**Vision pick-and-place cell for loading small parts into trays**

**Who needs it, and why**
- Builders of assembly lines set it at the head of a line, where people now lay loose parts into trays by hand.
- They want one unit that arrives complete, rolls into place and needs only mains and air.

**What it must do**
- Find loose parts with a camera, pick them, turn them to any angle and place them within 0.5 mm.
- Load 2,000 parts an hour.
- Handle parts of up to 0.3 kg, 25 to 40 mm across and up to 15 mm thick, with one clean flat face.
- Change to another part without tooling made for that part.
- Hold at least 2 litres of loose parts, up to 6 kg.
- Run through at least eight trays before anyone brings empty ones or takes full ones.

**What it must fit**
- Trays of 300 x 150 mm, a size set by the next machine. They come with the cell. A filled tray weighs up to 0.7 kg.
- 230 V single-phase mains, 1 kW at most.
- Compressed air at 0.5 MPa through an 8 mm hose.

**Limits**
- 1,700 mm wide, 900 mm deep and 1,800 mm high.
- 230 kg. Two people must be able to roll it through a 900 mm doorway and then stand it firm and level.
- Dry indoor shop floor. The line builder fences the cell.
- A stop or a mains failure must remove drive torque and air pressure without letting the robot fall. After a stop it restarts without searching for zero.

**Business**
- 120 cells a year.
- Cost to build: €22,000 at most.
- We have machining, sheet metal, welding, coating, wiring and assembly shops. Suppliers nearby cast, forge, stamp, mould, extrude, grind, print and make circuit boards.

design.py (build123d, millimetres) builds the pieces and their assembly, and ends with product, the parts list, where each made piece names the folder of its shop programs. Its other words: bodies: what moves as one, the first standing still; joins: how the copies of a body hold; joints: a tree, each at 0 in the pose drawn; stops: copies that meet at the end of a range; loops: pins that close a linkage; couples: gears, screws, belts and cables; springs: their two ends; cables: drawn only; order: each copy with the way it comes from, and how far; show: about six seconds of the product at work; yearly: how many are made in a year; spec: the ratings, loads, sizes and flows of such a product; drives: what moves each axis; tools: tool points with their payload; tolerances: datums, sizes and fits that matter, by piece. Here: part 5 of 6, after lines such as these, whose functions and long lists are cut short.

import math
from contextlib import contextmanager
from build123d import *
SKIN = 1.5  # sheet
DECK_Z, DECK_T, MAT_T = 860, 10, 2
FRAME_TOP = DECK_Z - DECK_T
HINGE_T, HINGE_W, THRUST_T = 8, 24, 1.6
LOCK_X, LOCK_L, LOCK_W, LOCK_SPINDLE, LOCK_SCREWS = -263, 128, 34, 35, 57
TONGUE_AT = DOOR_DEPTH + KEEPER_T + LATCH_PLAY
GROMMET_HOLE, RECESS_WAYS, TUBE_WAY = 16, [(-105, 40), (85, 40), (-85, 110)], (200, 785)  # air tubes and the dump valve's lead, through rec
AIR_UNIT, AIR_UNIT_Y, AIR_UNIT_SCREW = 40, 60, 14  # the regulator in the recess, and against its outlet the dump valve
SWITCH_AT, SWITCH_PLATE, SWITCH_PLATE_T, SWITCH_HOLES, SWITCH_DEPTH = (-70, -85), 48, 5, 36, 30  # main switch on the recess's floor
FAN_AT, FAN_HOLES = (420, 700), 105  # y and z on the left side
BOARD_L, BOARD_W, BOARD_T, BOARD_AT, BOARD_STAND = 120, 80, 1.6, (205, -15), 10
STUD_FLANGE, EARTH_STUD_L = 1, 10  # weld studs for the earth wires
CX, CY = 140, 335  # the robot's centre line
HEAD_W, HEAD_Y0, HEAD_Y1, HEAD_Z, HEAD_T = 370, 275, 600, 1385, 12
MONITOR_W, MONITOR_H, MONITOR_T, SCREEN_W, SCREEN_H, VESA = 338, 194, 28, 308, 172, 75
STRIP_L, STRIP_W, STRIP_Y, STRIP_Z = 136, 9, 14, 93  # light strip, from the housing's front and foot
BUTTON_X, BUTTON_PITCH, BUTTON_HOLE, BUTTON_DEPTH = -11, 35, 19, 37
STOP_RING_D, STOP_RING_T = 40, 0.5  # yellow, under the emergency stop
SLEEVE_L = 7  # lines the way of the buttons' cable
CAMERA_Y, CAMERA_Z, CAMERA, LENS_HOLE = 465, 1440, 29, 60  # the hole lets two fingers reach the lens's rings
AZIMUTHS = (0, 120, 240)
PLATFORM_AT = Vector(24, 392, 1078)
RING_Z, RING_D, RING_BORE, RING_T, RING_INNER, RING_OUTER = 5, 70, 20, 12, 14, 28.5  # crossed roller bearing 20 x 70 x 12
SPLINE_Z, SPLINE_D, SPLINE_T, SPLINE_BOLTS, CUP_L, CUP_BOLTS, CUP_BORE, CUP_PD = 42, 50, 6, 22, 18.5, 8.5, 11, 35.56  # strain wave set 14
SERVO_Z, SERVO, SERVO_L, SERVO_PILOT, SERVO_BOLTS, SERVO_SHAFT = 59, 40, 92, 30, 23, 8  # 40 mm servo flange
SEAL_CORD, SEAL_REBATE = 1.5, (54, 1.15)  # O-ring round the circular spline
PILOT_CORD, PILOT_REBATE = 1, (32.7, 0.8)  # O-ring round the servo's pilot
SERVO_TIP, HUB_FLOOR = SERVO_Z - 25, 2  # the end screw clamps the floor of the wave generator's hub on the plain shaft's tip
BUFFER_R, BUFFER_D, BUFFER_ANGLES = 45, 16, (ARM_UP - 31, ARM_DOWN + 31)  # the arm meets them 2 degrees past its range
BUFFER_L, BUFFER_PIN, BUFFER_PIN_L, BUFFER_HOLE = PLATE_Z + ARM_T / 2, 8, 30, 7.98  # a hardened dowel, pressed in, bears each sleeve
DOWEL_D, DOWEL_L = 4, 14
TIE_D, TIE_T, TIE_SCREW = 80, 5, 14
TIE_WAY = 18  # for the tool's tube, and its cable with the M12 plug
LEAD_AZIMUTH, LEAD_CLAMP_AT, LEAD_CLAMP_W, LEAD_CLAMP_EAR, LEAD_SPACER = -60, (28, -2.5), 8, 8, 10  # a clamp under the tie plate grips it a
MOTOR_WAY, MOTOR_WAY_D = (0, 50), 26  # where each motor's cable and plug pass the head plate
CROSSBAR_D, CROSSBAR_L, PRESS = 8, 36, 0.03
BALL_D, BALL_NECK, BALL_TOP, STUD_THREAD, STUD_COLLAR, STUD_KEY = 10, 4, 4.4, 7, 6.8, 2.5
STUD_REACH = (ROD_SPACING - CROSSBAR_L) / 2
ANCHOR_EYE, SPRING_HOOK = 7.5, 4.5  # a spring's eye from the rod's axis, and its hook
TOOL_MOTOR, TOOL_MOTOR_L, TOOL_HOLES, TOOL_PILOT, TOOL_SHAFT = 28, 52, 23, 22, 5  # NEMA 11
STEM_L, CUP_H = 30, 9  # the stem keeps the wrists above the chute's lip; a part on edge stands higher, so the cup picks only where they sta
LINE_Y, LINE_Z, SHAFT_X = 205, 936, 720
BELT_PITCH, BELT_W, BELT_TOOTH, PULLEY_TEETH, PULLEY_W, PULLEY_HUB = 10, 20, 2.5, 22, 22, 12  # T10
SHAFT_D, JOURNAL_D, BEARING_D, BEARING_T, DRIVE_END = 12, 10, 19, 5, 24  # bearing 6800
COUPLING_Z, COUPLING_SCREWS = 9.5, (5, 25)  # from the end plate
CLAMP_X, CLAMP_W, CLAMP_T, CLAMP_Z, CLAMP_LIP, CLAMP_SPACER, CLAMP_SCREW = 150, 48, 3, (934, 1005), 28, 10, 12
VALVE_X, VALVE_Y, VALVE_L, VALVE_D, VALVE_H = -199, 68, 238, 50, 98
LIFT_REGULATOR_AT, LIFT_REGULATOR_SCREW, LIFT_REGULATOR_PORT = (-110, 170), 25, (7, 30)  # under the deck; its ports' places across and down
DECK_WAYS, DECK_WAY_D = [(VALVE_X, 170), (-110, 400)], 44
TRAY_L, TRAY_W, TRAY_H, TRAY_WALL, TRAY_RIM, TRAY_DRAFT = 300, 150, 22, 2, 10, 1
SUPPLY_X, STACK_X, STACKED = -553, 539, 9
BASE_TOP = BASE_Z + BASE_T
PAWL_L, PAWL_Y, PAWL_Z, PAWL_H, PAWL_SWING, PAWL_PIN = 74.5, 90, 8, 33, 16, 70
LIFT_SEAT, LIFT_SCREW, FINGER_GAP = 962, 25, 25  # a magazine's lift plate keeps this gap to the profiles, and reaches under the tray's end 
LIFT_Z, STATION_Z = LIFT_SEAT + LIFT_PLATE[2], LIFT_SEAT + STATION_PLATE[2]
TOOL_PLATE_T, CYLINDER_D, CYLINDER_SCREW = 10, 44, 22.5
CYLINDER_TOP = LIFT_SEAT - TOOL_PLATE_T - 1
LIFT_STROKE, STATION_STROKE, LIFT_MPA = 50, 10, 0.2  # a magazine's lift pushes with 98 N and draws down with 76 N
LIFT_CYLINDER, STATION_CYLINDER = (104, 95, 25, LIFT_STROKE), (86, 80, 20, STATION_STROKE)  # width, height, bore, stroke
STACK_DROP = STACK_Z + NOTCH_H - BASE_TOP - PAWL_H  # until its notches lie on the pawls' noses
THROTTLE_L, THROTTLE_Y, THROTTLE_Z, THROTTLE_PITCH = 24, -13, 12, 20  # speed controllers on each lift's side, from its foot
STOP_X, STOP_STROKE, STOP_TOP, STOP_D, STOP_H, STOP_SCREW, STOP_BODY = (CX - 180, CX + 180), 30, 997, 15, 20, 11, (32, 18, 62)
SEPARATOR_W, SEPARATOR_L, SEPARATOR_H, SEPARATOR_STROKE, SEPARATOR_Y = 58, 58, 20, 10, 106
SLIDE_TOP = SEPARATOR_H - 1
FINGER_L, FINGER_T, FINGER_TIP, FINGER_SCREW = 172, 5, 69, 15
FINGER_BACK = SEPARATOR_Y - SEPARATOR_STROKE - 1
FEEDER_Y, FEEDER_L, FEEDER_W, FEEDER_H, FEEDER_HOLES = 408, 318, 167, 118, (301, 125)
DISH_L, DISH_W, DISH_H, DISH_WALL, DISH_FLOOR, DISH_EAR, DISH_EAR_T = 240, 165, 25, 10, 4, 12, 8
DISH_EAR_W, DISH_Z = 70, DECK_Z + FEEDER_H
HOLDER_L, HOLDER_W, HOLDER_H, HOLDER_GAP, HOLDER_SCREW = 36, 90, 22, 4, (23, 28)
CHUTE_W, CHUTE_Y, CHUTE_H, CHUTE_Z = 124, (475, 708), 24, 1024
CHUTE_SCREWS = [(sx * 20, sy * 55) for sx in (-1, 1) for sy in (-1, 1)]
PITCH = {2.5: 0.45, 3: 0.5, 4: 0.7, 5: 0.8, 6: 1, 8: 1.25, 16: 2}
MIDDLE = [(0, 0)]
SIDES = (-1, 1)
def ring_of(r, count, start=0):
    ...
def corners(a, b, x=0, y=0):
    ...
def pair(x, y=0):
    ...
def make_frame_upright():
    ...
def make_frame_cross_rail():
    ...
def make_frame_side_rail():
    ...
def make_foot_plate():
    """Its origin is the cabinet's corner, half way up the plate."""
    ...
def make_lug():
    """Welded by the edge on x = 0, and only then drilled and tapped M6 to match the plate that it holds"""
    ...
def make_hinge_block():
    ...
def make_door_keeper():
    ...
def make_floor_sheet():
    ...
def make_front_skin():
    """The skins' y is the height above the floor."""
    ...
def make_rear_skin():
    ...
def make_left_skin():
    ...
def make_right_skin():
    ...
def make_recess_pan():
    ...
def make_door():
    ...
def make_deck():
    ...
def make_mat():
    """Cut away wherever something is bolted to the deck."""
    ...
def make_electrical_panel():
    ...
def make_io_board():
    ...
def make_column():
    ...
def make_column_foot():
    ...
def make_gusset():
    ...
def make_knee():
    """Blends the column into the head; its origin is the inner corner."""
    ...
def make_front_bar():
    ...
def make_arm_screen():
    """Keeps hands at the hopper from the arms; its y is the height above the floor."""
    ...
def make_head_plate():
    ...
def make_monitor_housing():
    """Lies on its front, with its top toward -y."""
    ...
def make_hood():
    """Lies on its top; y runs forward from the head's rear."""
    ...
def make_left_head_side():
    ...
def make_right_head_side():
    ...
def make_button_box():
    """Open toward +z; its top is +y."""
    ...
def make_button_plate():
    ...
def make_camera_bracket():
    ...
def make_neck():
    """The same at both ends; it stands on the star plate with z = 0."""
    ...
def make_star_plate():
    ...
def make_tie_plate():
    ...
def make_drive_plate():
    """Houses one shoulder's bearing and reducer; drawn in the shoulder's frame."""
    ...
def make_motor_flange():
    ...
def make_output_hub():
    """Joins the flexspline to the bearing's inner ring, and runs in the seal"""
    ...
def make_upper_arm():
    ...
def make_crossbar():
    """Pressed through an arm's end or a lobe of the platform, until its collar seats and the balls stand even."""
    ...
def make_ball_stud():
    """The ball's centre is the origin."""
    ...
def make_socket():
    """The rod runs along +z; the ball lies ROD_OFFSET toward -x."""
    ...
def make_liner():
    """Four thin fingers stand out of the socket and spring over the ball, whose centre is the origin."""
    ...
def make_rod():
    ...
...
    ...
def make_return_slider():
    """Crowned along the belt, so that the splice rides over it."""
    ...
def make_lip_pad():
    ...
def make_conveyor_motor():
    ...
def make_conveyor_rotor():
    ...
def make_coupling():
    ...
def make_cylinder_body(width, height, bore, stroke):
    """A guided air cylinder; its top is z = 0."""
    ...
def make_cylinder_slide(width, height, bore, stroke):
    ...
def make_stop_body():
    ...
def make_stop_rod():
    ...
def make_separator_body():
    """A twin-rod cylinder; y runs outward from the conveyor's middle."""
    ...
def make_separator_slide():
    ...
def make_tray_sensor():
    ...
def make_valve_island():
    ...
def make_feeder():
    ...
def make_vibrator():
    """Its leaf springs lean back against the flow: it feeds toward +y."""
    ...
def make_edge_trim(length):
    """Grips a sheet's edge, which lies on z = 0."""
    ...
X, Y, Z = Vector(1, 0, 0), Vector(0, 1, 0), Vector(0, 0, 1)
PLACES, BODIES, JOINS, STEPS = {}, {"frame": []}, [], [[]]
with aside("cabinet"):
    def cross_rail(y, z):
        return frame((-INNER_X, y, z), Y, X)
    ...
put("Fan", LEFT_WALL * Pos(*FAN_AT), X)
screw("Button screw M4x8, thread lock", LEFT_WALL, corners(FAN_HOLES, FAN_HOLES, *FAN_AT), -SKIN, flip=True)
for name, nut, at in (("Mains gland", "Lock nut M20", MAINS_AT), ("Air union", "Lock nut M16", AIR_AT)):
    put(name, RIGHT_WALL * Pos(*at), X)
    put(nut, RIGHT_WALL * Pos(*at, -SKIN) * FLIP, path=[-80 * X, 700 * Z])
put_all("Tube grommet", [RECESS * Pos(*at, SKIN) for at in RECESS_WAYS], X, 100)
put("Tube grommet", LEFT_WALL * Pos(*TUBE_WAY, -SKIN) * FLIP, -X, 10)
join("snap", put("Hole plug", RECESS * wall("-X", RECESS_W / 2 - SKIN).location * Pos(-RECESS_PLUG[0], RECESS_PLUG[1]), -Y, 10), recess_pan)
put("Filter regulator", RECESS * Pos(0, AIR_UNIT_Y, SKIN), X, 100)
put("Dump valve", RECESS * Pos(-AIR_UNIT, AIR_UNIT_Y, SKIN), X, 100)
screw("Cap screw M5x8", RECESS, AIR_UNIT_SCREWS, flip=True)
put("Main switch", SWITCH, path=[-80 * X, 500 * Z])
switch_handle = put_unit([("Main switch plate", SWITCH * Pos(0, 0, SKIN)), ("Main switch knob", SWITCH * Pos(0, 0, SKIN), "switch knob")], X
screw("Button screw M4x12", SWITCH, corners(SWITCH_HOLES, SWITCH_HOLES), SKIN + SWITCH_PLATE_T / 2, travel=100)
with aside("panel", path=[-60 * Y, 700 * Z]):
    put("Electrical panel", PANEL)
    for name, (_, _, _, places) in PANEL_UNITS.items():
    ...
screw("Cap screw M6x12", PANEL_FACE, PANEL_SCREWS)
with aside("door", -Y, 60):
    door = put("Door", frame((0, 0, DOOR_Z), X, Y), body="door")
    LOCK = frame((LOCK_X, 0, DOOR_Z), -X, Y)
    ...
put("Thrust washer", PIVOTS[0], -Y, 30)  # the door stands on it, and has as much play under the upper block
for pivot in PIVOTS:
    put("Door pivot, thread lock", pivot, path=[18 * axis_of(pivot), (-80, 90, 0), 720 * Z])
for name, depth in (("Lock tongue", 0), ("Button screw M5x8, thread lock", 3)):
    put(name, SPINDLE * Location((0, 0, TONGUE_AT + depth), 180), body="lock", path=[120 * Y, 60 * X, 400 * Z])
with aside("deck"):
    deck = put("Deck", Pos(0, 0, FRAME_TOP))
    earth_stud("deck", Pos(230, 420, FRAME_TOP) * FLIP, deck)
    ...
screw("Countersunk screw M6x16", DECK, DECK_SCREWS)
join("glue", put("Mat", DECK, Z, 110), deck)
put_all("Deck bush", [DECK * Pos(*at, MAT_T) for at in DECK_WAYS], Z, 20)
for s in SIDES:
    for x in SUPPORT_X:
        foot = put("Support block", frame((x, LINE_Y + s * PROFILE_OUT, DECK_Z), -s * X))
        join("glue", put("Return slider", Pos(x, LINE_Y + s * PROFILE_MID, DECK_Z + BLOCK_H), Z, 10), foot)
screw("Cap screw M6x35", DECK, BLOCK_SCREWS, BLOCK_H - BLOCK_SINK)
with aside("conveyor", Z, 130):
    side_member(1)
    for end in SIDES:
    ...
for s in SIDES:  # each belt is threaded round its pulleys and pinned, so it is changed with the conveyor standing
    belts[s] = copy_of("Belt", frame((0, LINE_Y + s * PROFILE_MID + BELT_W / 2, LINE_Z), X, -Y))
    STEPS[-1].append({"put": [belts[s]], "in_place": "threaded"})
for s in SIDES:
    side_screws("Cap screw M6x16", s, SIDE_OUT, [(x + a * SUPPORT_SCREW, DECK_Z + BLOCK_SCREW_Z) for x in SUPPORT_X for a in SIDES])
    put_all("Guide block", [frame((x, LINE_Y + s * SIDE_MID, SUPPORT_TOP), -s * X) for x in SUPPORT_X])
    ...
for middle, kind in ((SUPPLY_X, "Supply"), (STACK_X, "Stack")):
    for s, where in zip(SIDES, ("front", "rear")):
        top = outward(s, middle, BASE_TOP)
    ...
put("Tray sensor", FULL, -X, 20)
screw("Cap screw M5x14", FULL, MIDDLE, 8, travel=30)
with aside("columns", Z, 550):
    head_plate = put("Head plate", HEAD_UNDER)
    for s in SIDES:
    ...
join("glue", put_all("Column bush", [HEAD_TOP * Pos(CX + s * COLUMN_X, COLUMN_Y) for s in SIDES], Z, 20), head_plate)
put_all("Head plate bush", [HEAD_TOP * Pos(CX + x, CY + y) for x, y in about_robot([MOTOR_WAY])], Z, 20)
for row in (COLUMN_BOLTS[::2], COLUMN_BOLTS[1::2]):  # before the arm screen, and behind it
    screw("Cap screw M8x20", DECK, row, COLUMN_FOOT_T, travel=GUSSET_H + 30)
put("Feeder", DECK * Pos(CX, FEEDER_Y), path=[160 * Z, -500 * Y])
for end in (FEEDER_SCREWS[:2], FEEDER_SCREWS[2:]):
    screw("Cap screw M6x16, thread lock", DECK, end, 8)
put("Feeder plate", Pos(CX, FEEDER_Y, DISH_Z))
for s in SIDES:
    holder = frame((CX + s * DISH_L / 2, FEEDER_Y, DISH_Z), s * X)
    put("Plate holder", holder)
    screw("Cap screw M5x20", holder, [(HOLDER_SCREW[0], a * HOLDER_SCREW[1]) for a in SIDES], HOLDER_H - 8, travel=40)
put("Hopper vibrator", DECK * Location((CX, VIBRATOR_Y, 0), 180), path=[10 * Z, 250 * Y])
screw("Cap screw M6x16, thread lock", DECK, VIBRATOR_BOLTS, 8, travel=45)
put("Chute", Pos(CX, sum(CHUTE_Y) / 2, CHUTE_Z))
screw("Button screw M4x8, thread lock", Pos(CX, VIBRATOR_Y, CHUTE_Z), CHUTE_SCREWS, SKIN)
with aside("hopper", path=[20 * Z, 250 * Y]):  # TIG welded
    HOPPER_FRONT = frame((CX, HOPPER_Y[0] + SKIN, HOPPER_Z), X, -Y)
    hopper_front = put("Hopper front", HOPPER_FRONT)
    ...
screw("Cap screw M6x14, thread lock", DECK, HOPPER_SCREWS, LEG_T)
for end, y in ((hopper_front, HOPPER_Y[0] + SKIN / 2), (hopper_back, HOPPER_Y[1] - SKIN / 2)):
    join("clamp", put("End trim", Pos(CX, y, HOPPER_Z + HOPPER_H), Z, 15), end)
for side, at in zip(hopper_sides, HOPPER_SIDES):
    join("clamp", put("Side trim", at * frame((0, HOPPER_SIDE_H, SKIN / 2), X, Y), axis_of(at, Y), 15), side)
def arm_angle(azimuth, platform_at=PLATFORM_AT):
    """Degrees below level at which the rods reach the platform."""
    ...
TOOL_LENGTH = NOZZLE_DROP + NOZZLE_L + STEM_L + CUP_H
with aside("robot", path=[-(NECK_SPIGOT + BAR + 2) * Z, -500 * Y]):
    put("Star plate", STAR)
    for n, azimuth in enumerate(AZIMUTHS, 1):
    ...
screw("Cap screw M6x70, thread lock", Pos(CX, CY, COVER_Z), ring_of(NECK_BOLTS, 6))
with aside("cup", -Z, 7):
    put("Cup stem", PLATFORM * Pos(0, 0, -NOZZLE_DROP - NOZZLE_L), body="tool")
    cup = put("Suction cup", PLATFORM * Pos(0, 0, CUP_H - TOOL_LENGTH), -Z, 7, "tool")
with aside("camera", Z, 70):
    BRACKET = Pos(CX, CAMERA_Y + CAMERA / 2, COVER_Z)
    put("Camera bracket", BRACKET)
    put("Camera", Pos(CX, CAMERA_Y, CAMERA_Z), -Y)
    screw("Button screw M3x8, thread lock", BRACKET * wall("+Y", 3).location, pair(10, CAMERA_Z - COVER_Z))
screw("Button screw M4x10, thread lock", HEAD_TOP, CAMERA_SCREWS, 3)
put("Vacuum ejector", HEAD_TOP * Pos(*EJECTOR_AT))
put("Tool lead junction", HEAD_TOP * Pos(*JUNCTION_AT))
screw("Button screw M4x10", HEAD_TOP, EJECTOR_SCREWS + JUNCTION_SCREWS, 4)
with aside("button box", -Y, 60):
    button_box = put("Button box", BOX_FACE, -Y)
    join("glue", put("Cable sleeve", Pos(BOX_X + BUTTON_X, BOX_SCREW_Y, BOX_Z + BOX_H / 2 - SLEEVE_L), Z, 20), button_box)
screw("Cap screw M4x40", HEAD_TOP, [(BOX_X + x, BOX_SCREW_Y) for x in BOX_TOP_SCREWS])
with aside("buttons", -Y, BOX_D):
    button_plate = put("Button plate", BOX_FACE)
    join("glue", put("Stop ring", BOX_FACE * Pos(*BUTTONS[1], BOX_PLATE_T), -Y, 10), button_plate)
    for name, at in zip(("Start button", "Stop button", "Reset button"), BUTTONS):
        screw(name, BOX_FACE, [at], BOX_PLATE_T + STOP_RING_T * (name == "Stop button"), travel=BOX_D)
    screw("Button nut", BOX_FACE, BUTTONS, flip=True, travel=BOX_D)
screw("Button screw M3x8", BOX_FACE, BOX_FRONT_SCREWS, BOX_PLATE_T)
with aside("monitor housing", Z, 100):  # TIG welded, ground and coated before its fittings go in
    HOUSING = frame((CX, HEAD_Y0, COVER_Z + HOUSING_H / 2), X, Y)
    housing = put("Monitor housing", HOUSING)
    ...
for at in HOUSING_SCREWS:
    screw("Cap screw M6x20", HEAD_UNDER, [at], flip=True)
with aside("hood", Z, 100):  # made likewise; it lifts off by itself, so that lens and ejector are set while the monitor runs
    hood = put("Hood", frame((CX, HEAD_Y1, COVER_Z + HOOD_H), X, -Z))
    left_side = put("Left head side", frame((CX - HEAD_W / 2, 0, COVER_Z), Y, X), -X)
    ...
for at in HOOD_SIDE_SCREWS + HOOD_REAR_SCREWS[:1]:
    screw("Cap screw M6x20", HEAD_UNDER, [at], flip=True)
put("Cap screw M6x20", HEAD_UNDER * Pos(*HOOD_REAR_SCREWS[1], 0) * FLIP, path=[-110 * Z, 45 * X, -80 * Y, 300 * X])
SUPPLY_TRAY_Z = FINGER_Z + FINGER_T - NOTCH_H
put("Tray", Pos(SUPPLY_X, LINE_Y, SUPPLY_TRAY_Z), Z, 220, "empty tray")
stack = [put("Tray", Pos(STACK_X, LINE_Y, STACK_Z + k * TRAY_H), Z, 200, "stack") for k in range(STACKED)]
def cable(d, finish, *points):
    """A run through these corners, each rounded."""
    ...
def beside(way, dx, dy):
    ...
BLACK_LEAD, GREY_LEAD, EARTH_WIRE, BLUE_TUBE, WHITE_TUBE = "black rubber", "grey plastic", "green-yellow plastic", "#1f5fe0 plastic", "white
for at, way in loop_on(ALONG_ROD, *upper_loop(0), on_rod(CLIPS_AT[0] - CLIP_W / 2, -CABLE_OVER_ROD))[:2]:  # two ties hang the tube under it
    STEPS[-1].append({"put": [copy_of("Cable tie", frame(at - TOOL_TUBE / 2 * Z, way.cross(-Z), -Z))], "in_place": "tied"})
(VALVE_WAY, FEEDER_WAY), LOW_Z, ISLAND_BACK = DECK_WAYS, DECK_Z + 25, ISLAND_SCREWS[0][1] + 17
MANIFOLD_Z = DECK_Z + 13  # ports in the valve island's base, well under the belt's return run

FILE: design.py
def lift_ports(x, size):
    """The mouths of a lift's two speed controllers, and the lead of its switches above them."""
    (width, height, _, _), side = size, math.copysign(1, VALVE_X - x)
    return [(x + side * (width / 2 + THROTTLE_L * (port < 2)), LINE_Y - side * THROTTLE_Y, CYLINDER_TOP - height + THROTTLE_Z + THROTTLE_PITCH * port) for port in range(3)]


def stop_ports(x):
    return [(x - STOP_BODY[0] / 2, 217, 900 + 6 * port) for port in range(3)]


for s, x, way in zip(SIDES, (-36, 25), ((0, -10), (14, 4))):  # from the lift regulator to the first three valves, and to it from the others' zone
    port = Vector(LIFT_REGULATOR_AT[0] - 20, LIFT_REGULATOR_AT[1] + s * LIFT_REGULATOR_PORT[0], FRAME_TOP - LIFT_REGULATOR_PORT[1])
    way = beside(VALVE_WAY, *way)
    cable(6, BLUE_TUBE, (VALVE_X + x, ISLAND_BACK + 2, MANIFOLD_Z), (*way, MANIFOLD_Z), (*way, port.Z), port)
CYLINDER_PORTS = {0: lift_ports(SUPPLY_X, LIFT_CYLINDER), 1: lift_ports(STACK_X, LIFT_CYLINDER), 2: lift_ports(CLAMP_X, STATION_CYLINDER), 4: stop_ports(STOP_X[1]), 5: stop_ports(STOP_X[0])}
for port, (d, finish) in enumerate([(4, BLUE_TUBE), (4, BLUE_TUBE), (3, BLACK_LEAD)]):  # from each valve a tube to each end of its cylinder, and the lead of its switches
    for valve, ports in CYLINDER_PORTS.items():
        x, y, z = ports[port]
        start, lane, level_z, side = VALVE_X - 45 + 17 * valve + 5 * port, 157 + 5 * port, LINE_Z + 5 - 5 * valve, math.copysign(1, VALVE_X - x)
        cable(d, finish, (start, ISLAND_BACK, LOW_Z - 4), (start, lane, LOW_Z - 4), (start, lane, level_z), (x + side * (100 if valve == 1 else 65), lane, level_z),
              (x + side * (28 if port < 2 else 40), y, z), (x, y, z))
for s in SIDES:  # the two separators share a valve
    lead_x, lead_y, lead_z = VALVE_X - 54 + 2 * s, LINE_Y + s * 135, LOW_Z - 8 + 2 * s
    cable(3, BLACK_LEAD, (lead_x, ISLAND_BACK, lead_z - 4), (lead_x, 167, lead_z - 4), (-465, 167, lead_z), (-465, lead_y, lead_z), (-465, lead_y, BASE_TOP + 10), (SUPPLY_X + SEPARATOR_W / 2, lead_y, BASE_TOP + 10))
    for port in range(2):
        elbow, out = Vector(SUPPLY_X + 5.5, LINE_Y + s * (SEPARATOR_Y + 18 + 28 * port), BASE_TOP + SEPARATOR_H + 9), LINE_Y + s * (135 + 4 * port)
        way, (y, z) = beside(VALVE_WAY, 6 * s + 5 * port - 2.5, 3), beside(TUBE_WAY, 2.3 * s, 4.6 * port - 2.3)
        cable(4, BLUE_TUBE, (way[0], ISLAND_BACK, LOW_Z + 8), (*way, LOW_Z + 8), (*way, z), (-320, y, z), (-420, y, z), (-454, LINE_Y + s * 95, 834 + 5 * port),
              (-485, out, 920), (-502, elbow.Y, elbow.Z), elbow)


def placed(name, piece):
    return [place * piece for place in PLACES[name]]


if __name__ == "__main__":
    assembly = Compound(children=[
        *placed("Frame upright", make_frame_upright()),  # Frame upright
        *placed("Frame cross rail", make_frame_cross_rail()),  # Frame cross rail
        *placed("Frame side rail", make_frame_side_rail()),  # Frame side rail
        *placed("Foot plate", make_foot_plate()),  # Foot plate
        *placed("Floor sheet", make_floor_sheet()),  # Floor sheet
        *placed("Earth stud", make_earth_stud()),  # Earth stud
        *placed("Toothed washer", make_ring(4.3, 8, 0.5)),  # Toothed washer
        *placed("Earth ring terminal", make_ring(4.3, 9, 1)),  # Earth ring terminal
        *placed("Nyloc nut M4", make_nyloc_nut()),  # Nyloc nut M4
        *placed("Lug", make_lug()),  # Lug
        *placed("Hinge block", make_hinge_block()),  # Hinge block
        *placed("Door keeper", make_door_keeper()),  # Door keeper
        *placed("Right skin", make_right_skin()),  # Right skin
        *placed("Recess pan", make_recess_pan()),  # Recess pan
        *placed("Left skin", make_left_skin()),  # Left skin
        *placed("Rear skin", make_rear_skin()),  # Rear skin
        *placed("Front skin", make_front_skin()),  # Front skin
        *placed("Levelling foot", make_levelling_foot()),  # Levelling foot
        *placed("Foot pad", make_foot_pad()),  # Foot pad
        *placed("Thin nut M16", make_nut(16, 24, 8)),  # Thin nut M16
        *placed("Castor fork", make_castor_fork()),  # Castor fork
        *placed("Castor wheel", make_castor_wheel()),  # Castor wheel
        *placed("Cap screw M6x10", make_cap_screw(6, 10)),  # Cap screw M6x10
        *placed("Fan", make_fan()),  # Fan
        *placed("Button screw M4x8, thread lock", make_button_screw(4, 8)),  # Button screw M4x8, thread lock
        *placed("Mains gland", make_wall_fitting(20, 24, 30)),  # Mains gland
        *placed("Lock nut M20", make_nut(20, 25, 5)),  # Lock nut M20
        *placed("Air union", make_wall_fitting(16, 20, 18)),  # Air union
        *placed("Lock nut M16", make_nut(16, 20, 5)),  # Lock nut M16
        *placed("Tube grommet", make_grommet(12, GROMMET_HOLE, SKIN)),  # Tube grommet
        *placed("Hole plug", make_hole_plug()),  # Hole plug
        *placed("Filter regulator", make_regulator()),  # Filter regulator
        *placed("Dump valve", make_dump_valve()),  # Dump valve
        *placed("Cap screw M5x8", make_cap_screw(5, 8)),  # Cap screw M5x8
        *placed("Main switch", make_main_switch()),  # Main switch
        *placed("Main switch plate", make_switch_plate()),  # Main switch plate
        *placed("Main switch knob", make_switch_knob()),  # Main switch knob
        *placed("Button screw M4x12", make_button_screw(4, 12)),  # Button screw M4x12
        *placed("Electrical panel", make_electrical_panel()),  # Electrical panel
        *placed("Servo drive", make_panel_unit("Servo drive")),  # Servo drive
        *placed("Stepper driver", make_panel_unit("Stepper driver")),  # Stepper driver
        *placed("Power supply", make_panel_unit("Power supply")),  # Power supply
        *placed("Mains filter", make_panel_unit("Mains filter")),  # Mains filter
        *placed("Computer", make_panel_unit("Computer")),  # Computer
        *placed("Encoder battery", make_panel_unit("Encoder battery")),  # Encoder battery
        *placed("DIN rail", make_din_rail()),  # DIN rail
        *placed("Breaker", make_rail_unit("Breaker")),  # Breaker
        *placed("Contactor", make_rail_unit("Contactor")),  # Contactor
        *placed("Safety relay", make_rail_unit("Safety relay")),  # Safety relay
        *placed("Terminal row", make_rail_unit("Terminal row")),  # Terminal row
        *placed("Wiring duct", make_duct()),  # Wiring duct
        *placed("Standoff", make_standoff()),  # Standoff

        *placed("IO board", make_io_board()),  # IO board
        *placed("Button screw M3x8", make_button_screw(3, 8)),  # Button screw M3x8
        *placed("Earth bar", make_earth_bar()),  # Earth bar
        *placed("Button screw M4x8", make_button_screw(4, 8)),  # Button screw M4x8
        *placed("Cap screw M6x12", make_cap_screw(6, 12)),  # Cap screw M6x12
        *placed("Door", make_door()),  # Door
        *placed("Lock case", make_lock_case()),  # Lock case
        *placed("Lock handle", make_lock_handle()),  # Lock handle
        *placed("Button screw M4x6", make_button_screw(4, 6)),  # Button screw M4x6
        *placed("Thrust washer", make_ring(6.4, 12, THRUST_T)),  # Thrust washer
        *placed("Door pivot, thread lock", make_shoulder_screw(4)),  # Door pivot, thread lock
        *placed("Lock tongue", make_lock_tongue()),  # Lock tongue
        *placed("Button screw M5x8, thread lock", make_button_screw(5, 8)),  # Button screw M5x8, thread lock
        *placed("Deck", make_deck()),  # Deck
        *placed("Column bush", make_column_bush()),  # Column bush
        *placed("Valve island", make_valve_island()),  # Valve island
        *placed("Cap screw M5x25", make_cap_screw(5, 25)),  # Cap screw M5x25
        *placed("Lift regulator", make_lift_regulator()),  # Lift regulator
        *placed("Cap screw M5x12", make_cap_screw(5, 12)),  # Cap screw M5x12
        *placed("Valve cover", make_valve_cover()),  # Valve cover
        *placed("Cap screw M6x16", make_cap_screw(6, 16)),  # Cap screw M6x16
        *placed("Countersunk screw M6x16", make_countersunk_screw(6, 16)),  # Countersunk screw M6x16
        *placed("Mat", make_mat()),  # Mat
        *placed("Deck bush", make_grommet(38, DECK_WAY_D, DECK_T + MAT_T)),  # Deck bush
        *placed("Support block", make_support_block()),  # Support block
        *placed("Return slider", make_return_slider()),  # Return slider
        *placed("Cap screw M6x35", make_cap_screw(6, 35)),  # Cap screw M6x35
        *placed("Profile", make_profile()),  # Profile
        *placed("Belt channel", make_belt_channel()),  # Belt channel
        *placed("Slot nut M6", make_slot_nut(6)),  # Slot nut M6
        *placed("Slot nut M5", make_slot_nut(5)),  # Slot nut M5
        *placed("Motor end plate", make_motor_end_plate()),  # Motor end plate
        *placed("Shaft bearing outer ring", make_ring(13, BEARING_D, BEARING_T)),  # Shaft bearing outer ring
        *placed("Shaft bearing inner ring", make_ring(JOURNAL_D, 12.9, BEARING_T)),  # Shaft bearing inner ring
        *placed("Idler end plate", make_idler_end_plate()),  # Idler end plate
        *placed("Hex screw M3x12, thread lock", make_jack_screw()),  # Hex screw M3x12, thread lock
        *placed("Drive shaft", make_drive_shaft()),  # Drive shaft
        *placed("Idler shaft", make_idler_shaft()),  # Idler shaft
        *placed("Pulley", make_pulley()),  # Pulley
        *placed("Set screw M5x8, thread lock", make_set_screw(5, 8)),  # Set screw M5x8, thread lock
        *placed("Lift spacer", make_lift_spacer()),  # Lift spacer
        *placed("Lift cylinder body", make_cylinder_body(*LIFT_CYLINDER)),  # Lift cylinder body
        *placed("Lift cylinder slide", make_cylinder_slide(*LIFT_CYLINDER)),  # Lift cylinder slide
        *placed("Cap screw M5x80", make_cap_screw(5, 80)),  # Cap screw M5x80
        *placed("Lift plate", make_lift_plate()),  # Lift plate
        *placed("Countersunk screw M5x16, thread lock", make_countersunk_screw(5, 16)),  # Countersunk screw M5x16, thread lock
        *placed("Station plate", make_station_plate()),  # Station plate
        *placed("Station cylinder body", make_cylinder_body(*STATION_CYLINDER)),  # Station cylinder body
        *placed("Station cylinder slide", make_cylinder_slide(*STATION_CYLINDER)),  # Station cylinder slide
        *placed("Stop spacer", make_stop_spacer()),  # Stop spacer
        *placed("Stop cylinder body", make_stop_body()),  # Stop cylinder body
        *placed("Stop cylinder rod", make_stop_rod()),  # Stop cylinder rod
        *placed("Cap screw M5x55", make_cap_screw(5, 55)),  # Cap screw M5x55
        *placed("Stop pad", make_stop_pad()),  # Stop pad
        *placed("Tray sensor", make_tray_sensor()),  # Tray sensor
        *placed("Cap screw M5x14", make_cap_screw(5, 14)),  # Cap screw M5x14
        *placed("Drive end plate", make_drive_end_plate()),  # Drive end plate
        *placed("Coupling", make_coupling()),  # Coupling
        *placed("Motor spacer", make_motor_spacer()),  # Motor spacer
        *placed("Conveyor motor", make_conveyor_motor()),  # Conveyor motor
        *placed("Conveyor motor rotor", make_conveyor_rotor()),  # Conveyor motor rotor
        *placed("Cap screw M4x55", make_cap_screw(4, 55)),  # Cap screw M4x55
        *placed("Support", make_support()),  # Support
        *placed("Supply side", make_supply_side()),  # Supply side
        *placed("Magazine side", make_magazine_side()),  # Magazine side
        *placed("Belt", make_belt()),  # Belt
        *placed("Guide block", make_guide_block()),  # Guide block
        *placed("Guide rail", make_guide_rail()),  # Guide rail
        *placed("Cap screw M4x20", make_cap_screw(4, 20)),  # Cap screw M4x20
        *placed("Clamp spacer", make_clamp_spacer()),  # Clamp spacer
        *placed("Clamp lip", make_clamp_lip()),  # Clamp lip
        *placed("Lip pad", make_lip_pad()),  # Lip pad
        *placed("Cap screw M6x20", make_cap_screw(6, 20)),  # Cap screw M6x20
        *placed("Supply base", make_supply_base()),  # Supply base
        *placed("Left post", make_left_post()),  # Left post
        *placed("Cap screw M4x16", make_cap_screw(4, 16)),  # Cap screw M4x16
        *placed("Corner strip", make_corner_strip()),  # Corner strip
        *placed("Button screw M4x30", make_button_screw(4, 30)),  # Button screw M4x30
        *placed("Right post", make_right_post()),  # Right post
        *placed("Separator cylinder body", make_separator_body()),  # Separator cylinder body
        *placed("Separator cylinder slide", make_separator_slide()),  # Separator cylinder slide
        *placed("Cap screw M4x25", make_cap_screw(4, 25)),  # Cap screw M4x25
        *placed("Button screw M4x16", make_button_screw(4, 16)),  # Button screw M4x16
        *placed("Finger plate", make_finger_plate()),  # Finger plate
        *placed("Button screw M4x10, thread lock", make_button_screw(4, 10)),  # Button screw M4x10, thread lock
        *placed("Stack base", make_stack_base()),  # Stack base
        *placed("Stop strip", make_stop_strip()),  # Stop strip
        *placed("Left pawl", make_left_pawl()),  # Left pawl
        *placed("Right pawl", make_right_pawl()),  # Right pawl
        *placed("Pawl pivot, thread lock", make_shoulder_screw(PAWL_PIN)),  # Pawl pivot, thread lock
        *placed("Head plate", make_head_plate()),  # Head plate
        *placed("Column", make_column()),  # Column
        *placed("Column foot", make_column_foot()),  # Column foot
        *placed("Gusset", make_gusset()),  # Gusset
        *placed("Knee", make_knee()),  # Knee
        *placed("Front bar", make_front_bar()),  # Front bar
        *placed("Arm screen", make_arm_screen()),  # Arm screen
        *placed("Head plate bush", make_grommet(6.5, MOTOR_WAY_D, HEAD_T)),  # Head plate bush
        *placed("Cap screw M8x20", make_cap_screw(8, 20)),  # Cap screw M8x20
        *placed("Feeder", make_feeder()),  # Feeder
        *placed("Cap screw M6x16, thread lock", make_cap_screw(6, 16)),  # Cap screw M6x16, thread lock
        *placed("Feeder plate", make_feeder_plate()),  # Feeder plate
        *placed("Plate holder", make_plate_holder()),  # Plate holder
        *placed("Cap screw M5x20", make_cap_screw(5, 20)),  # Cap screw M5x20
        *placed("Hopper vibrator", make_vibrator()),  # Hopper vibrator
        *placed("Chute", make_chute()),  # Chute
        *placed("Hopper front", make_hopper_front()),  # Hopper front
        *placed("Hopper side", make_hopper_side()),  # Hopper side
        *placed("Hopper back", make_hopper_back()),  # Hopper back
        *placed("Hopper ramp", make_hopper_ramp()),  # Hopper ramp
        *placed("Hopper leg", make_hopper_leg()),  # Hopper leg
        *placed("Hopper gate", make_hopper_gate()),  # Hopper gate
        *placed("Button screw M4x10", make_button_screw(4, 10)),  # Button screw M4x10
        *placed("Cap screw M6x14, thread lock", make_cap_screw(6, 14)),  # Cap screw M6x14, thread lock
        *placed("End trim", make_edge_trim(180)),  # End trim
        *placed("Side trim", make_edge_trim(144)),  # Side trim
        *placed("Star plate", make_star_plate()),  # Star plate
        *placed("Drive plate", make_drive_plate()),  # Drive plate
        *placed("Buffer pin", make_dowel(BUFFER_PIN, BUFFER_PIN_L)),  # Buffer pin
        *placed("Arm buffer", make_ring(BUFFER_PIN - 0.1, BUFFER_D, BUFFER_L)),  # Arm buffer
        *placed("Hub seal", make_hub_seal()),  # Hub seal
        *placed("Shoulder bearing outer ring", make_bearing_outer_ring()),  # Shoulder bearing outer ring
        *placed("Shoulder bearing inner ring", make_bearing_inner_ring()),  # Shoulder bearing inner ring
        *placed("Cap screw M3x14, thread lock", make_cap_screw(3, 14)),  # Cap screw M3x14, thread lock
        *placed("Output hub", make_output_hub()),  # Output hub
        *placed("Button screw M3x10, thread lock", make_button_screw(3, 10)),  # Button screw M3x10, thread lock
        *placed("Cap screw M3x8, thread lock", make_cap_screw(3, 8)),  # Cap screw M3x8, thread lock
        *placed("Flexspline", make_flexspline()),  # Flexspline
        *placed("Circular spline", make_circular_spline()),  # Circular spline
        *placed("Cap screw M3x12, thread lock", make_cap_screw(3, 12)),  # Cap screw M3x12, thread lock
        *placed("Flange seal", make_o_ring(SPLINE_D, SEAL_CORD)),  # Flange seal
        *placed("Servo stator", make_servo_stator()),  # Servo stator
        *placed("Servo brake", make_servo_brake()),  # Servo brake
        *placed("Servo encoder", make_servo_encoder()),  # Servo encoder
        *placed("Servo rotor", make_servo_rotor()),  # Servo rotor
        *placed("Pilot seal", make_o_ring(SERVO_PILOT, PILOT_CORD)),  # Pilot seal
        *placed("Motor flange", make_motor_flange()),  # Motor flange
        *placed("Cap screw M4x12, thread lock", make_cap_screw(4, 12)),  # Cap screw M4x12, thread lock
        *placed("Wave generator", make_wave_generator()),  # Wave generator
        *placed("Upper arm", make_upper_arm()),  # Upper arm
        *placed("Crossbar", make_crossbar()),  # Crossbar
        *placed("Ball stud", make_ball_stud()),  # Ball stud
        *placed("Dowel", make_dowel(DOWEL_D, DOWEL_L)),  # Dowel
        *placed("Cap screw M6x20, thread lock", make_cap_screw(6, 20)),  # Cap screw M6x20, thread lock
        *placed("Tie plate", make_tie_plate()),  # Tie plate
        *placed("Tie plate bush", make_grommet(13.5, TIE_WAY, TIE_T)),  # Tie plate bush
        *placed("Cap screw M5x14, thread lock", make_cap_screw(5, 14)),  # Cap screw M5x14, thread lock
        *placed("Lead clamp spacer", make_ring(3.2, 6, LEAD_SPACER)),  # Lead clamp spacer
        *placed("Lead clamp", make_lead_clamp()),  # Lead clamp
        *placed("Button screw M3x16, thread lock", make_button_screw(3, 16)),  # Button screw M3x16, thread lock
        *placed("Motor tie", make_motor_tie()),  # Motor tie
        *placed("Cable tie", make_cable_tie_tie()),  # Cable tie
        *placed("Neck", make_neck()),  # Neck
        *placed("Platform", make_platform()),  # Platform
        *placed("Tool motor", make_tool_motor()),  # Tool motor
        *placed("Tool motor rotor", make_tool_rotor()),  # Tool motor rotor
        *placed("Cap screw M2.5x16, thread lock", make_cap_screw(2.5, 16)),  # Cap screw M2.5x16, thread lock
        *placed("Swivel elbow", make_swivel_elbow()),  # Swivel elbow
        *placed("Nozzle", make_nozzle()),  # Nozzle
        *placed("Set screw M3x3, thread lock", make_set_screw(3, 3)),  # Set screw M3x3, thread lock
        *placed("Cup stem", make_cup_stem()),  # Cup stem
        *placed("Suction cup", make_suction_cup()),  # Suction cup
        *placed("Rod", make_rod()),  # Rod
        *placed("Cable clip", make_cable_clip()),  # Cable clip
        *placed("Vacuum filter", make_vacuum_filter()),  # Vacuum filter
        *placed("Socket", make_socket()),  # Socket
        *placed("Liner", make_liner()),  # Liner
        *placed("Spring anchor, thread lock", make_spring_anchor()),  # Spring anchor, thread lock
        *placed("Rod spring", make_rod_spring()),  # Rod spring
        *placed("Cap screw M6x70, thread lock", make_cap_screw(6, 70)),  # Cap screw M6x70, thread lock
        *placed("Camera bracket", make_camera_bracket()),  # Camera bracket
        *placed("Camera", make_camera()),  # Camera
        *placed("Button screw M3x8, thread lock", make_button_screw(3, 8)),  # Button screw M3x8, thread lock
        *placed("Vacuum ejector", make_ejector()),  # Vacuum ejector
        *placed("Tool lead junction", make_junction()),  # Tool lead junction
        *placed("Button box", make_button_box()),  # Button box
        *placed("Cable sleeve", make_ring(4.5, 6.95, SLEEVE_L)),  # Cable sleeve
        *placed("Cap screw M4x40", make_cap_screw(4, 40)),  # Cap screw M4x40
        *placed("Button plate", make_button_plate()),  # Button plate
        *placed("Stop ring", make_ring(BUTTON_HOLE + 0.2, STOP_RING_D, STOP_RING_T)),  # Stop ring
        *placed("Start button", make_push_button()),  # Start button
        *placed("Stop button", make_stop_button()),  # Stop button
        *placed("Reset button", make_push_button()),  # Reset button
        *placed("Button nut", make_nut(BUTTON_HOLE, 22, 3)),  # Button nut
        *placed("Monitor housing", make_monitor_housing()),  # Monitor housing
        *placed("Hood", make_hood()),  # Hood
        *placed("Left head side", make_left_head_side()),  # Left head side
        *placed("Right head side", make_right_head_side()),  # Right head side
        *placed("Light strip", make_panel_insert(STRIP_W - 3, STRIP_L - 4, 3, 5, 1.5)),  # Light strip
        *placed("USB socket", make_usb_socket()),  # USB socket
        *placed("Grommet", make_grommet(6, 10, SKIN)),  # Grommet
        *placed("Monitor", make_monitor()),  # Monitor
        *placed("Screen surround", make_screen_surround()),  # Screen surround
        *placed("Screen", make_screen()),  # Screen
        *placed("Tray", make_tray()),  # Tray
    ])


# ================================================================ The product
def thread(d, start, end, male=False, pitch=None):
    return {"male": male, "d": d, "pitch": pitch or PITCH[d], "from": list(start), "to": list(end)}


def threads(d, points, z0, z1):
    return [thread(d, (x, y, z0), (x, y, z1)) for x, y in points]


def made(name, material, finish, **more):
    return {name: {"folder": name.lower().replace(" ", "_"), "material": material, "finish": finish, **more}}


def bought(name, sold_as, material, finish, grams, **more):
    return {name: {"bought": sold_as, "material": material, "finish": finish, "grams": grams, **more}}


STEEL, SHEET, ALU, EXTRUDED, STAINLESS = "mild steel S235", "steel DC01", "aluminium 6061-T6", "aluminium 6063-T6", "stainless steel 304"
WHITE, SILVER, DARK, BLACK = "#e6e6df paint", "aluminium", "dark grey anodised aluminium", "black plastic"
MADE = {
    (STEEL, WHITE): ["Frame upright", "Frame cross rail", "Frame side rail", "Foot plate", "Lug", "Hinge block", "Door keeper", "Deck",
                     "Column", "Column foot", "Gusset", "Knee", "Front bar", "Head plate"],
    (SHEET, WHITE): ["Floor sheet", "Front skin", "Rear skin", "Left skin", "Right skin", "Recess pan", "Door", "Monitor housing", "Hood",
                     "Left head side", "Right head side", "Valve cover", "Arm screen"],
    (ALU, DARK): ["Neck", "Star plate", "Tie plate", "Drive plate", "Motor flange", "Socket", "Platform"],
    (ALU, SILVER): ["Button box", "Button plate", "Drive end plate", "Motor end plate", "Idler end plate", "Motor spacer", "Support", "Support block", "Guide block",
                    "Guide rail", "Clamp spacer", "Magazine side", "Supply side", "Supply base", "Stack base", "Left post", "Right post", "Corner strip", "Stop strip",
                    "Left pawl", "Right pawl", "Lift plate", "Station plate", "Lift spacer", "Stop spacer", "Plate holder"],
    (EXTRUDED, SILVER): ["Profile"],
    ("aluminium 5052-H32", SILVER): ["Clamp lip", "Camera bracket", "Electrical panel"],
    ("aluminium 7075-T6", DARK): ["Upper arm"],
    (STAINLESS, "stainless steel"): ["Hopper front", "Hopper back", "Hopper side", "Hopper ramp", "Hopper gate", "Hopper leg", "Chute", "Finger plate"],
    ("steel C45", "bright steel"): ["Output hub", "Drive shaft", "Idler shaft"],
    ("brass C360", "brass"): ["Nozzle", "Stop pad"],
    ("acetal (POM)", "white plastic"): ["Feeder plate"],
    ("rubber NBR", "#2f9468 plastic"): ["Mat"],
    ("FR4", "green plastic"): ["IO board"],
}
STANDARD = {"Cap screw": "ISO4762", "Button screw": "ISO7380", "Countersunk screw": "ISO10642", "Set screw": "ISO4026", "Hex screw": "ISO4017", "Nyloc nut": "ISO10511", "Thin nut": "ISO4035"}
SERVO_UNIT = "AC servo motor 40 mm, 100 W, 0.32 N m, 6000 rpm, holding brake 24 V 0.32 N m, 17-bit multi-turn absolute encoder, battery backed"
REDUCER = "strain wave reducer, cup component set 14, 30 to 1, 4 N m, Oldham hub with a blind keyed 8 mm bore"
RING = "bolted crossed roller bearing 20 x 70 x 12, sealed on both sides, static 8.35 kN"
TOOL_UNIT = "NEMA 11 hollow-shaft stepper motor 28 x 52 with encoder and sealed air port, 24 V, 0.12 N m"
CONVEYOR_UNIT = "NEMA 23 closed-loop stepper motor 57 x 96 with encoder, 24 V, 2 N m"
LOCK_UNIT, FOOT_UNIT, CASTOR_UNIT = "swing handle cabinet lock 128 x 34 with detent", "levelling foot M16 x 100, base 108, rubber pad, 1000 kg", "machine castor with 75 mm nylon wheel, bolt holes 56 x 45, 100 kg"
HANDLE_UNIT = "padlockable red and yellow handle for a main switch, plate 48 x 48, with detent"
MONITOR_UNIT = "14 inch touch monitor 24 V 12 W, VESA 75"
CYLINDERS = {"Lift": "guided air cylinder 25 x 50 with magnetic switches and speed controllers", "Station": "guided air cylinder 20 x 10 with magnetic switches and speed controllers",
             "Stop": "free-mount air cylinder 10 x 30 with magnetic switch", "Separator": "twin-rod air cylinder 16 x 10 with magnetic switch"}
LIFT_THREADS = threads(5, pair(LIFT_SCREW), 1 + TOOL_PLATE_T, 1)
BUTTON_THREAD = [thread(BUTTON_HOLE, (0, 0, 0), (0, 0, -16), True, 1)]

PIECES = {}

for entry in [
    *[made(name, *kind) for kind, names in MADE.items() for name in names],
    made("Crossbar", "aluminium 7075-T6", DARK, threads=[thread(4, (0, 0, s * CROSSBAR_L / 2), (0, 0, s * (CROSSBAR_L / 2 - STUD_THREAD - 1.5))) for s in SIDES]),
    made("Ball stud", "stainless steel 420", "ground steel", threads=[thread(4, (0, 0, -STUD_REACH - 1.5), (0, 0, -STUD_REACH - STUD_THREAD), True)]),
    made("Liner", "acetal (POM)", BLACK, flexible=True),
    made("Tray", "ABS", "#d9732f plastic"),
    made("Rod spring", "spring steel", "zinc steel"),
    *[{name: {"bought": f"{STANDARD[kind]} {size}", "finish": "zinc steel"}} for name in PLACES for kind, _, size in [name.partition(",")[0].rpartition(" ")] if kind in STANDARD],
    {"Dowel": {"bought": "ISO2338 4x14"}, "Thrust washer": {"bought": "NYLON M6"}, "Flange seal": {"bought": "ORING 50x1.5"}, "Pilot seal": {"bought": "ORING 30x1"},
     "Shaft bearing outer ring": {"bought": "BEARING 6800"}, "Shaft bearing inner ring": {"bought": "BEARING 6800"}},
    bought("Buffer pin", "hardened dowel pin ISO 8734 8 m6 x 30", "bearing steel", "ground steel", 11.8),
    bought("Door pivot, thread lock", "shoulder screw 6 x 4, M5", "alloy steel", "zinc steel", 5, threads=[thread(5, (0, 0, 0), (0, 0, -8), True)]),
    bought("Pawl pivot, thread lock", "shoulder screw 6 x 70, M5", "alloy steel", "zinc steel", 19, threads=[thread(5, (0, 0, 0), (0, 0, -8), True)]),
    bought("Spring anchor, thread lock", "post for a tension spring, M3 x 12.5, with eye", "stainless steel", "stainless steel", 0.55, threads=[thread(3, (0, 0, 2), (0, 0, ANCHOR_EYE + 3), True)]),
    bought("Earth stud", "weld stud ISO 13918 PT M4 x 10, copper flashed", "mild steel", "bright steel", 1.1, threads=[thread(4, (0, 0, STUD_FLANGE), (0, 0, EARTH_STUD_L), True)]),
    *[bought(f"Slot nut M{d}", f"hammer nut for profile 30, slot 8, M{d}, steel", "mild steel", "zinc steel", 3.2, threads=threads(d, MIDDLE, 1.6, -4.2)) for d in (5, 6)],
    bought("Levelling foot", FOOT_UNIT, "mild steel", "chrome", 620, threads=[thread(16, (0, 0, 62), (0, 0, 160), True)]),
    bought("Foot pad", FOOT_UNIT, "rubber", "#f07a1e plastic", 70),
    bought("Castor fork", CASTOR_UNIT, "zinc steel", "zinc steel", 260),
    bought("Castor wheel", CASTOR_UNIT, "PA6", BLACK, 110),
    bought("Lock case", LOCK_UNIT, "zinc", "chrome", 150, threads=threads(4, [(0, s * LOCK_SCREWS) for s in SIDES], 0, -5.2)),
    bought("Lock handle", LOCK_UNIT, "zinc", "chrome", 60, threads=threads(5, MIDDLE, TONGUE_AT + 2.9, TONGUE_AT - 7.1)),
    bought("Lock tongue", "lock cam 54 mm, square 8", "mild steel", "zinc steel", 26),
    bought("Fan", "axial fan 120 x 120 x 25, 24 V 3 W, 120 m3/h, M4 inserts", "PBT-GF30", BLACK, 160, threads=threads(4, corners(FAN_HOLES, FAN_HOLES), 0, 25)),
    bought("Mains gland", "cable gland M20 x 1.5, cable 7 to 13 mm, nylon", "PA6", BLACK, 10, threads=[thread(20, (0, 0, 0), (0, 0, -12), True, 1.5)]),
    bought("Lock nut M20", "gland lock nut M20 x 1.5", "PA6", BLACK, 2, threads=[thread(20, (0, 0, 0), (0, 0, 5), False, 1.5)]),
    bought("Air union", "push-in bulkhead union M16 x 1, 8 mm tube, 10 bar", "brass", "chrome", 30, threads=[thread(16, (0, 0, 0), (0, 0, -12), True, 1)]),
    bought("Lock nut M16", "lock nut M16 x 1", "brass", "chrome", 7, threads=[thread(16, (0, 0, 0), (0, 0, 5), False, 1)]),
    bought("Filter regulator", "air filter regulator G1/4 with gauge, 0.05 to 0.9 MPa", "aluminium", "light grey paint", 260, threads=threads(5, pair(AIR_UNIT_SCREW), 0, 10)),
    bought("Dump valve", "modular soft-start and dump valve G1/4, 3/2, exhausts at rest, coil 24 V DC 3 W, with silencer", "aluminium", "light grey paint", 290, threads=threads(5, pair(AIR_UNIT_SCREW), 0, 10)),
    bought("Main switch", "two-pole rotary main switch 230 V 16 A, 0-1, panel mount, shrouded terminals", "PA6", BLACK, 75, threads=threads(4, corners(SWITCH_HOLES, SWITCH_HOLES), 0, -12)),
    bought("Main switch plate", HANDLE_UNIT, "PA6", "yellow plastic", 16),
    bought("Main switch knob", HANDLE_UNIT, "PA6", "#c0281e plastic", 7),
    bought("Hole plug", "snap-in hole plug 16, for sheet 1.5", "nylon", "white plastic", 1),
    bought("Servo drive", "AC servo drive 230 V 100 W, 3.5 A peak, separate 24 V control supply, EtherCAT, two-channel safe torque off, brake output", "aluminium", BLACK, 800),
    bought("Encoder battery", "encoder battery box with a lid, three 3.6 V lithium cells AA, a plug for each", "ABS", BLACK, 95),
    bought("Stepper driver", "closed-loop stepper driver 24 V, 5 A", "aluminium", BLACK, 280),
    bought("Power supply", "enclosed power supply 230 V to 24 V 450 W, 18.8 A", "aluminium", SILVER, 1000),
    bought("Mains filter", "mains filter 230 V 10 A", "mild steel", "zinc steel", 250),
    bought("Computer", "fanless industrial computer 24 V 45 W with EtherCAT master and 24 V PNP digital I/O", "aluminium", "dark grey paint", 2200),
    bought("DIN rail", "top hat rail 35 x 7.5 x 350", "mild steel", "zinc steel", 122),
    bought("Breaker", "two-pole circuit breaker 230 V C10, rail clip", "PA6", "white plastic", 220),
    bought("Contactor", "four-pole contactor 20 A with mirror contact, coil 24 V DC, rail clip", "PA6", "grey plastic", 360),
    bought("Safety relay", "two-channel safety relay 24 V, four safety contacts 6 A, feedback loop, rail clip", "PA6", "yellow plastic", 190),
    bought("Terminal row", "row of 26 terminal blocks 2.5 mm2, ten with fuses and six for earth, rail clip", "PA6", "grey plastic", 220),
    bought("Earth bar", "brass earth terminal bar, ten ways for 1.5 to 6 mm2, a screw to each", "brass", "brass", 85),
    bought("Wiring duct", "slotted wiring duct 36 x 40 x 560", "PVC", "grey plastic", 170),
    bought("Standoff", "male-female hexagon standoff M3 x 10 + 6, brass", "brass", "brass", 2, threads=[thread(3, (0, 0, 0), (0, 0, -6), True), *threads(3, MIDDLE, BOARD_STAND, BOARD_STAND - 7)]),
    bought("Earth ring terminal", "ring terminal M4, 2.5 mm2", "copper", "bright steel", 0.45),
    bought("Valve island", "valve island with six 5/2 spring-return solenoid valves in two pressure zones, 24 V DC 1 W, exhaust throttles and a sensor box", "aluminium", BLACK, 620),
    bought("Lift regulator", f"miniature air regulator for 6 mm tube with gauge, back flow and locking knob, set to {LIFT_MPA} MPa", "PBT-GF30", "light grey paint", 75),
    bought("Lip pad", "self-adhesive EPDM foam strip 6 x 3, soft, 20 long", "foam", "black rubber", 0.05),
    bought("Belt channel", "self-adhesive UHMW guide channel 25 x 4.5 for a 20 mm belt", "plastic", "white plastic", 64),
    bought("Return slider", "self-adhesive UHMW wear strip 20 x 7 with rounded edges, 26 long", "plastic", "white plastic", 3),
    bought("Belt", f"timing belt T10, 20 wide, with pinned splice, {BELT_TEETH * BELT_PITCH} long, {BELT_TEETH} teeth", "rubber", "#5aa58f plastic", 300, flexible=True),
    bought("Pulley", "timing pulley T10, 22 teeth, 20 mm belt, bore 12", "aluminium", SILVER, 210, threads=[thread(5, (15, 0, (PULLEY_W + PULLEY_HUB) / 2), (6, 0, (PULLEY_W + PULLEY_HUB) / 2))]),
    bought("Coupling", "beam coupling 25 x 30, bores 8 and 10, M5 set screws", "aluminium", SILVER, 30, threads=[thread(5, (12.5, 0, z), (5, 0, z)) for z in COUPLING_SCREWS]),
    bought("Conveyor motor", CONVEYOR_UNIT, "electrical steel", BLACK, 850),
    bought("Conveyor motor rotor", CONVEYOR_UNIT, "electrical steel", "bright steel", 400),
    bought("Lift cylinder body", CYLINDERS["Lift"], "aluminium", SILVER, 950),
    bought("Lift cylinder slide", CYLINDERS["Lift"], "mild steel", "bright steel", 560, threads=LIFT_THREADS),
    bought("Station cylinder body", CYLINDERS["Station"], "aluminium", SILVER, 620),
    bought("Station cylinder slide", CYLINDERS["Station"], "mild steel", "bright steel", 400, threads=LIFT_THREADS),
    bought("Stop cylinder body", CYLINDERS["Stop"], "aluminium", SILVER, 85),
    bought("Stop cylinder rod", CYLINDERS["Stop"], "stainless steel", "bright steel", 14, threads=[thread(4, (0, 0, STOP_STROKE + 1), (0, 0, STOP_STROKE + 9), True)]),
    bought("Separator cylinder body", CYLINDERS["Separator"], "aluminium", SILVER, 140),
    bought("Separator cylinder slide", CYLINDERS["Separator"], "aluminium", SILVER, 60, threads=threads(4, pair(FINGER_SCREW, FINGER_BACK - TOOL_PLATE_T / 2), SLIDE_TOP, SLIDE_TOP - 7)),
    bought("Tray sensor", "photoelectric sensor with background suppression, 24 V, PNP, 1 to 15 mm range", "ABS", BLACK, 10),
    bought("Feeder", "flexible feeder 24 V 100 W, four voice coils, LED backlight, hopper output", "aluminium", SILVER, 9000, threads=threads(5, corners(DISH_L + 2 * HOLDER_SCREW[0], 2 * HOLDER_SCREW[1]), FEEDER_H, FEEDER_H - 10)),
    bought("Hopper vibrator", "linear vibrator 24 V 20 W", "mild steel", "grey paint", 5000, threads=threads(4, CHUTE_SCREWS, CHUTE_Z - DECK_Z, CHUTE_Z - DECK_Z - 9)),
    bought("End trim", "clip-on edge trim, 180 long", "PVC", "#8c1c2a plastic", 12),
    bought("Side trim", "clip-on edge trim, 144 long", "PVC", "#8c1c2a plastic", 9),
    bought("Shoulder bearing outer ring", RING, "bearing steel", "blackened steel", 205),
    bought("Shoulder bearing inner ring", RING, "bearing steel", "blackened steel", 85, threads=threads(3, ring_of(RING_INNER, 6), RING_T, 0)),
    bought("Hub seal", "rotary shaft lip seal 37 x 47 x 4, NBR on a steel ring, for grease", "rubber NBR", "black rubber", 4),
    bought("Circular spline", REDUCER, "cast iron", "grey steel", 45),
    bought("Flexspline", REDUCER, "alloy steel", "bright steel", 18),
    bought("Wave generator", REDUCER, "bearing steel", "bright steel", 38),
    bought("Servo stator", SERVO_UNIT, "electrical steel", "black paint", 320),
    bought("Servo brake", SERVO_UNIT, "mild steel", "black paint", 170),
    bought("Servo encoder", SERVO_UNIT, "PBT-GF30", BLACK, 40),
    bought("Servo rotor", SERVO_UNIT, "electrical steel", "bright steel", 120, threads=threads(3, MIDDLE, SERVO_TIP - SERVO_Z, SERVO_TIP - SERVO_Z + 8)),
    bought("Arm buffer", "polyurethane buffer sleeve 16 x 8 x 18, 90 Shore A", "rubber", "black rubber", 3.3),
    bought("Rod", "carbon fibre tube 8 x 6 x 219", "carbon fibre", "#38393b plastic", 7.5),
    bought("Vacuum filter", "inline vacuum filter, 4 mm tube, with clip", "PC", "white plastic", 6),
    bought("Tool motor", TOOL_UNIT, "electrical steel", BLACK, 120, threads=threads(2.5, corners(TOOL_HOLES, TOOL_HOLES), 0, 5) + threads(6, MIDDLE, TOOL_MOTOR_L, TOOL_MOTOR_L - 5)),
    bought("Tool motor rotor", TOOL_UNIT, "electrical steel", "bright steel", 35),
    bought("Swivel elbow", "push-in rotary elbow M6, 4 mm tube", "brass", "#4a4fb0 plastic", 7, threads=[thread(6, (0, 0, 0), (0, 0, -4.5), True)]),
    bought("Cup stem", "vacuum cup extension M5 male to M5 female, 30 long, bore 2.5, with sealing ring", "aluminium", SILVER, 3.3,
           threads=[thread(5, (0, 0, 0), (0, 0, 5), True), thread(5, (0, 0, -STEM_L), (0, 0, 6 - STEM_L))]),
    bought("Suction cup", "vacuum suction cup 20 mm, flat, silicone, M5 male, 15 N", "silicone", "white rubber", 2, threads=[thread(5, (0, 0, 0), (0, 0, 5), True)]),
    bought("Camera", "industrial camera 5 MP, USB 3, 5 V 3 W, with 8 mm C-mount lens", "aluminium", "black paint", 150, threads=[thread(3, (x, CAMERA / 2, 0), (x, CAMERA / 2 - 6, 0)) for x, _ in pair(10)]),
    bought("Vacuum ejector", "vacuum ejector with valve and vacuum switch, 24 V DC 2 W", "aluminium", BLACK, 90),
    bought("Tool lead junction", "M12 junction block, two 12-pole sockets wired through, 2 A, with plugs", "PBT-GF30", BLACK, 45),
    *[bought(f"{kind} button", "panel push button 19 mm, momentary, flush, two changeover contacts, 5 A", "stainless steel", "chrome", 22, threads=BUTTON_THREAD) for kind in ("Start", "Reset")],
    bought("Stop button", "emergency stop button 19 mm, latching, turn to release, red 30 mm mushroom head, two direct-opening contacts", "PA6", "#c0281e plastic", 30, threads=BUTTON_THREAD),
    bought("Stop ring", "self-adhesive yellow ring 40 x 19.2 x 0.5 for an emergency stop", "PVC", "yellow plastic", 0.7),
    bought("Button nut", "panel nut M19 x 1", "brass", "chrome", 3, threads=[thread(BUTTON_HOLE, (0, 0, 0), (0, 0, 3), False, 1)]),
    bought("Monitor", MONITOR_UNIT, "aluminium", "#d8d9db paint", 1100, threads=threads(4, corners(VESA, VESA), 0, 8)),
    bought("Screen surround", MONITOR_UNIT, "rubber", "black rubber", 18),
    bought("Screen", MONITOR_UNIT, "glass", "#dfe5f7 plastic", 300),
    bought("Light strip", "LED status light bar 24 V 1 W, blue, self-adhesive", "PC", "#3fa9ff plastic", 12),
    bought("USB socket", "double USB panel socket, self-adhesive rim", "ABS", BLACK, 12),
    bought("Grommet", "rubber grommet 10 x 6", "rubber", "black rubber", 0.6),
    bought("Deck bush", "rubber cable grommet 44 x 38, for plate 12", "rubber", "black rubber", 8.4),
    bought("Column bush", "rubber edge guard for a 20 x 70 slot", "rubber", "black rubber", 3.2),
    bought("Cable clip", "double clip for an 8 mm rod and a 5 mm cable", "nylon", "white plastic", 0.5),
    bought("Lead clamp", "P-clip for a 5 mm cable, 8 wide, M3", "stainless steel", "stainless steel", 2.2),
    bought("Lead clamp spacer", "aluminium spacer 6 x 3.2 x 10", "aluminium", SILVER, 0.55),
    bought("Motor tie", "nylon ratchet tie, 3.6 wide and 200 long, cut flush", "nylon", "white plastic", 0.6, flexible=True),
    bought("Cable tie", "cable tie 2.5 x 100, nylon, 80 N", "pa66", "white plastic", 0.3, flexible=True),
    bought("Cable sleeve", "nylon sleeve 7 x 4.5 x 7", "nylon", BLACK, 0.2),
    bought("Tube grommet", "rubber grommet 16 x 12", "rubber", "black rubber", 1),
    bought("Head plate bush", "slit rubber cable grommet 26 x 6.5, for plate 12", "rubber", "black rubber", 10),
    bought("Tie plate bush", "slit rubber cable grommet 18 x 13.5, for plate 5", "rubber", "black rubber", 1.5),
    bought("Toothed washer", "toothed lock washer DIN 6798 M4", "spring steel", "zinc steel", 0.14),
]:
    PIECES.update(entry)


def reach(x, y, z, turn=0):
    """The axes that bring the suction cup to this point."""
    platform_at = Vector(x, y, z + TOOL_LENGTH)
    return {**{f"shoulder {n}": round(arm_angle(a, platform_at) - arm_angle(a), 1) for n, a in enumerate(AZIMUTHS, 1)}, "tool turn": turn}


PICK_Z, PLACE_Z, CARRY_Z, RIM_Z = DISH_Z + DISH_FLOOR + 3, STATION_Z + STATION_STROKE + TRAY_WALL + 4, 1014, 1024
SUPPLY_RISE = SUPPLY_TRAY_Z - LIFT_Z
SEPARATORS_OUT, SEPARATORS_IN = ({"front separator": out, "rear separator": out} for out in (SEPARATOR_STROKE, 0))
SHOW = [{"move": {**reach(CX - 60, FEEDER_Y + 10, CARRY_Z), "conveyor": 360, "left stop": -STOP_STROKE}, "seconds": 0.8},
        {"move": {"left stop": 0, "station lift": STATION_STROKE}, "seconds": 0.3}]
for (x, y), turn, place_x, meanwhile in (
        ((CX - 60, FEEDER_Y + 10), 180, CX + 70, [{"supply lift": SUPPLY_RISE}, {**SEPARATORS_OUT, "stack lift": -STACK_DROP}, {"stack lift": -LIFT_STROKE, "stack": LIFT_STROKE - STACK_DROP}]),
        ((CX + 55, FEEDER_Y + 10), -120, CX - 60, [{}, SEPARATORS_IN, {"supply lift": 0}])):
    over_rims = reach((x + place_x) / 2, (y + LINE_Y) / 2, RIM_Z, turn / 2)
    SHOW += [{"move": move, "seconds": seconds} for move, seconds in (
        (reach(x, y, CARRY_Z), 0.25), ({**reach(x, y, PICK_Z), **meanwhile[0]}, 0.3), ({**reach(x, y, CARRY_Z), **meanwhile[1]}, 0.25), (over_rims, 0.25),
        (reach(place_x, LINE_Y, CARRY_Z, turn), 0.25), ({**reach(place_x, LINE_Y, PLACE_Z, turn), **meanwhile[2]}, 0.55), (reach(place_x, LINE_Y, CARRY_Z, turn), 0.25), (reach(CX, CY, RIM_Z), 0.3))]
SHOW += [{"move": {**reach(*(PLATFORM_AT - Z * TOOL_LENGTH)), "station lift": 0, "right stop": -STOP_STROKE, "conveyor": 720}, "seconds": 0.8}]


def fits(*features):
    return {"general": "ISO 2768-fH", "features": [{"at": list(at), "size": size, **({"position": zone[0]} if zone else {})} for at, size, *zone in features]}
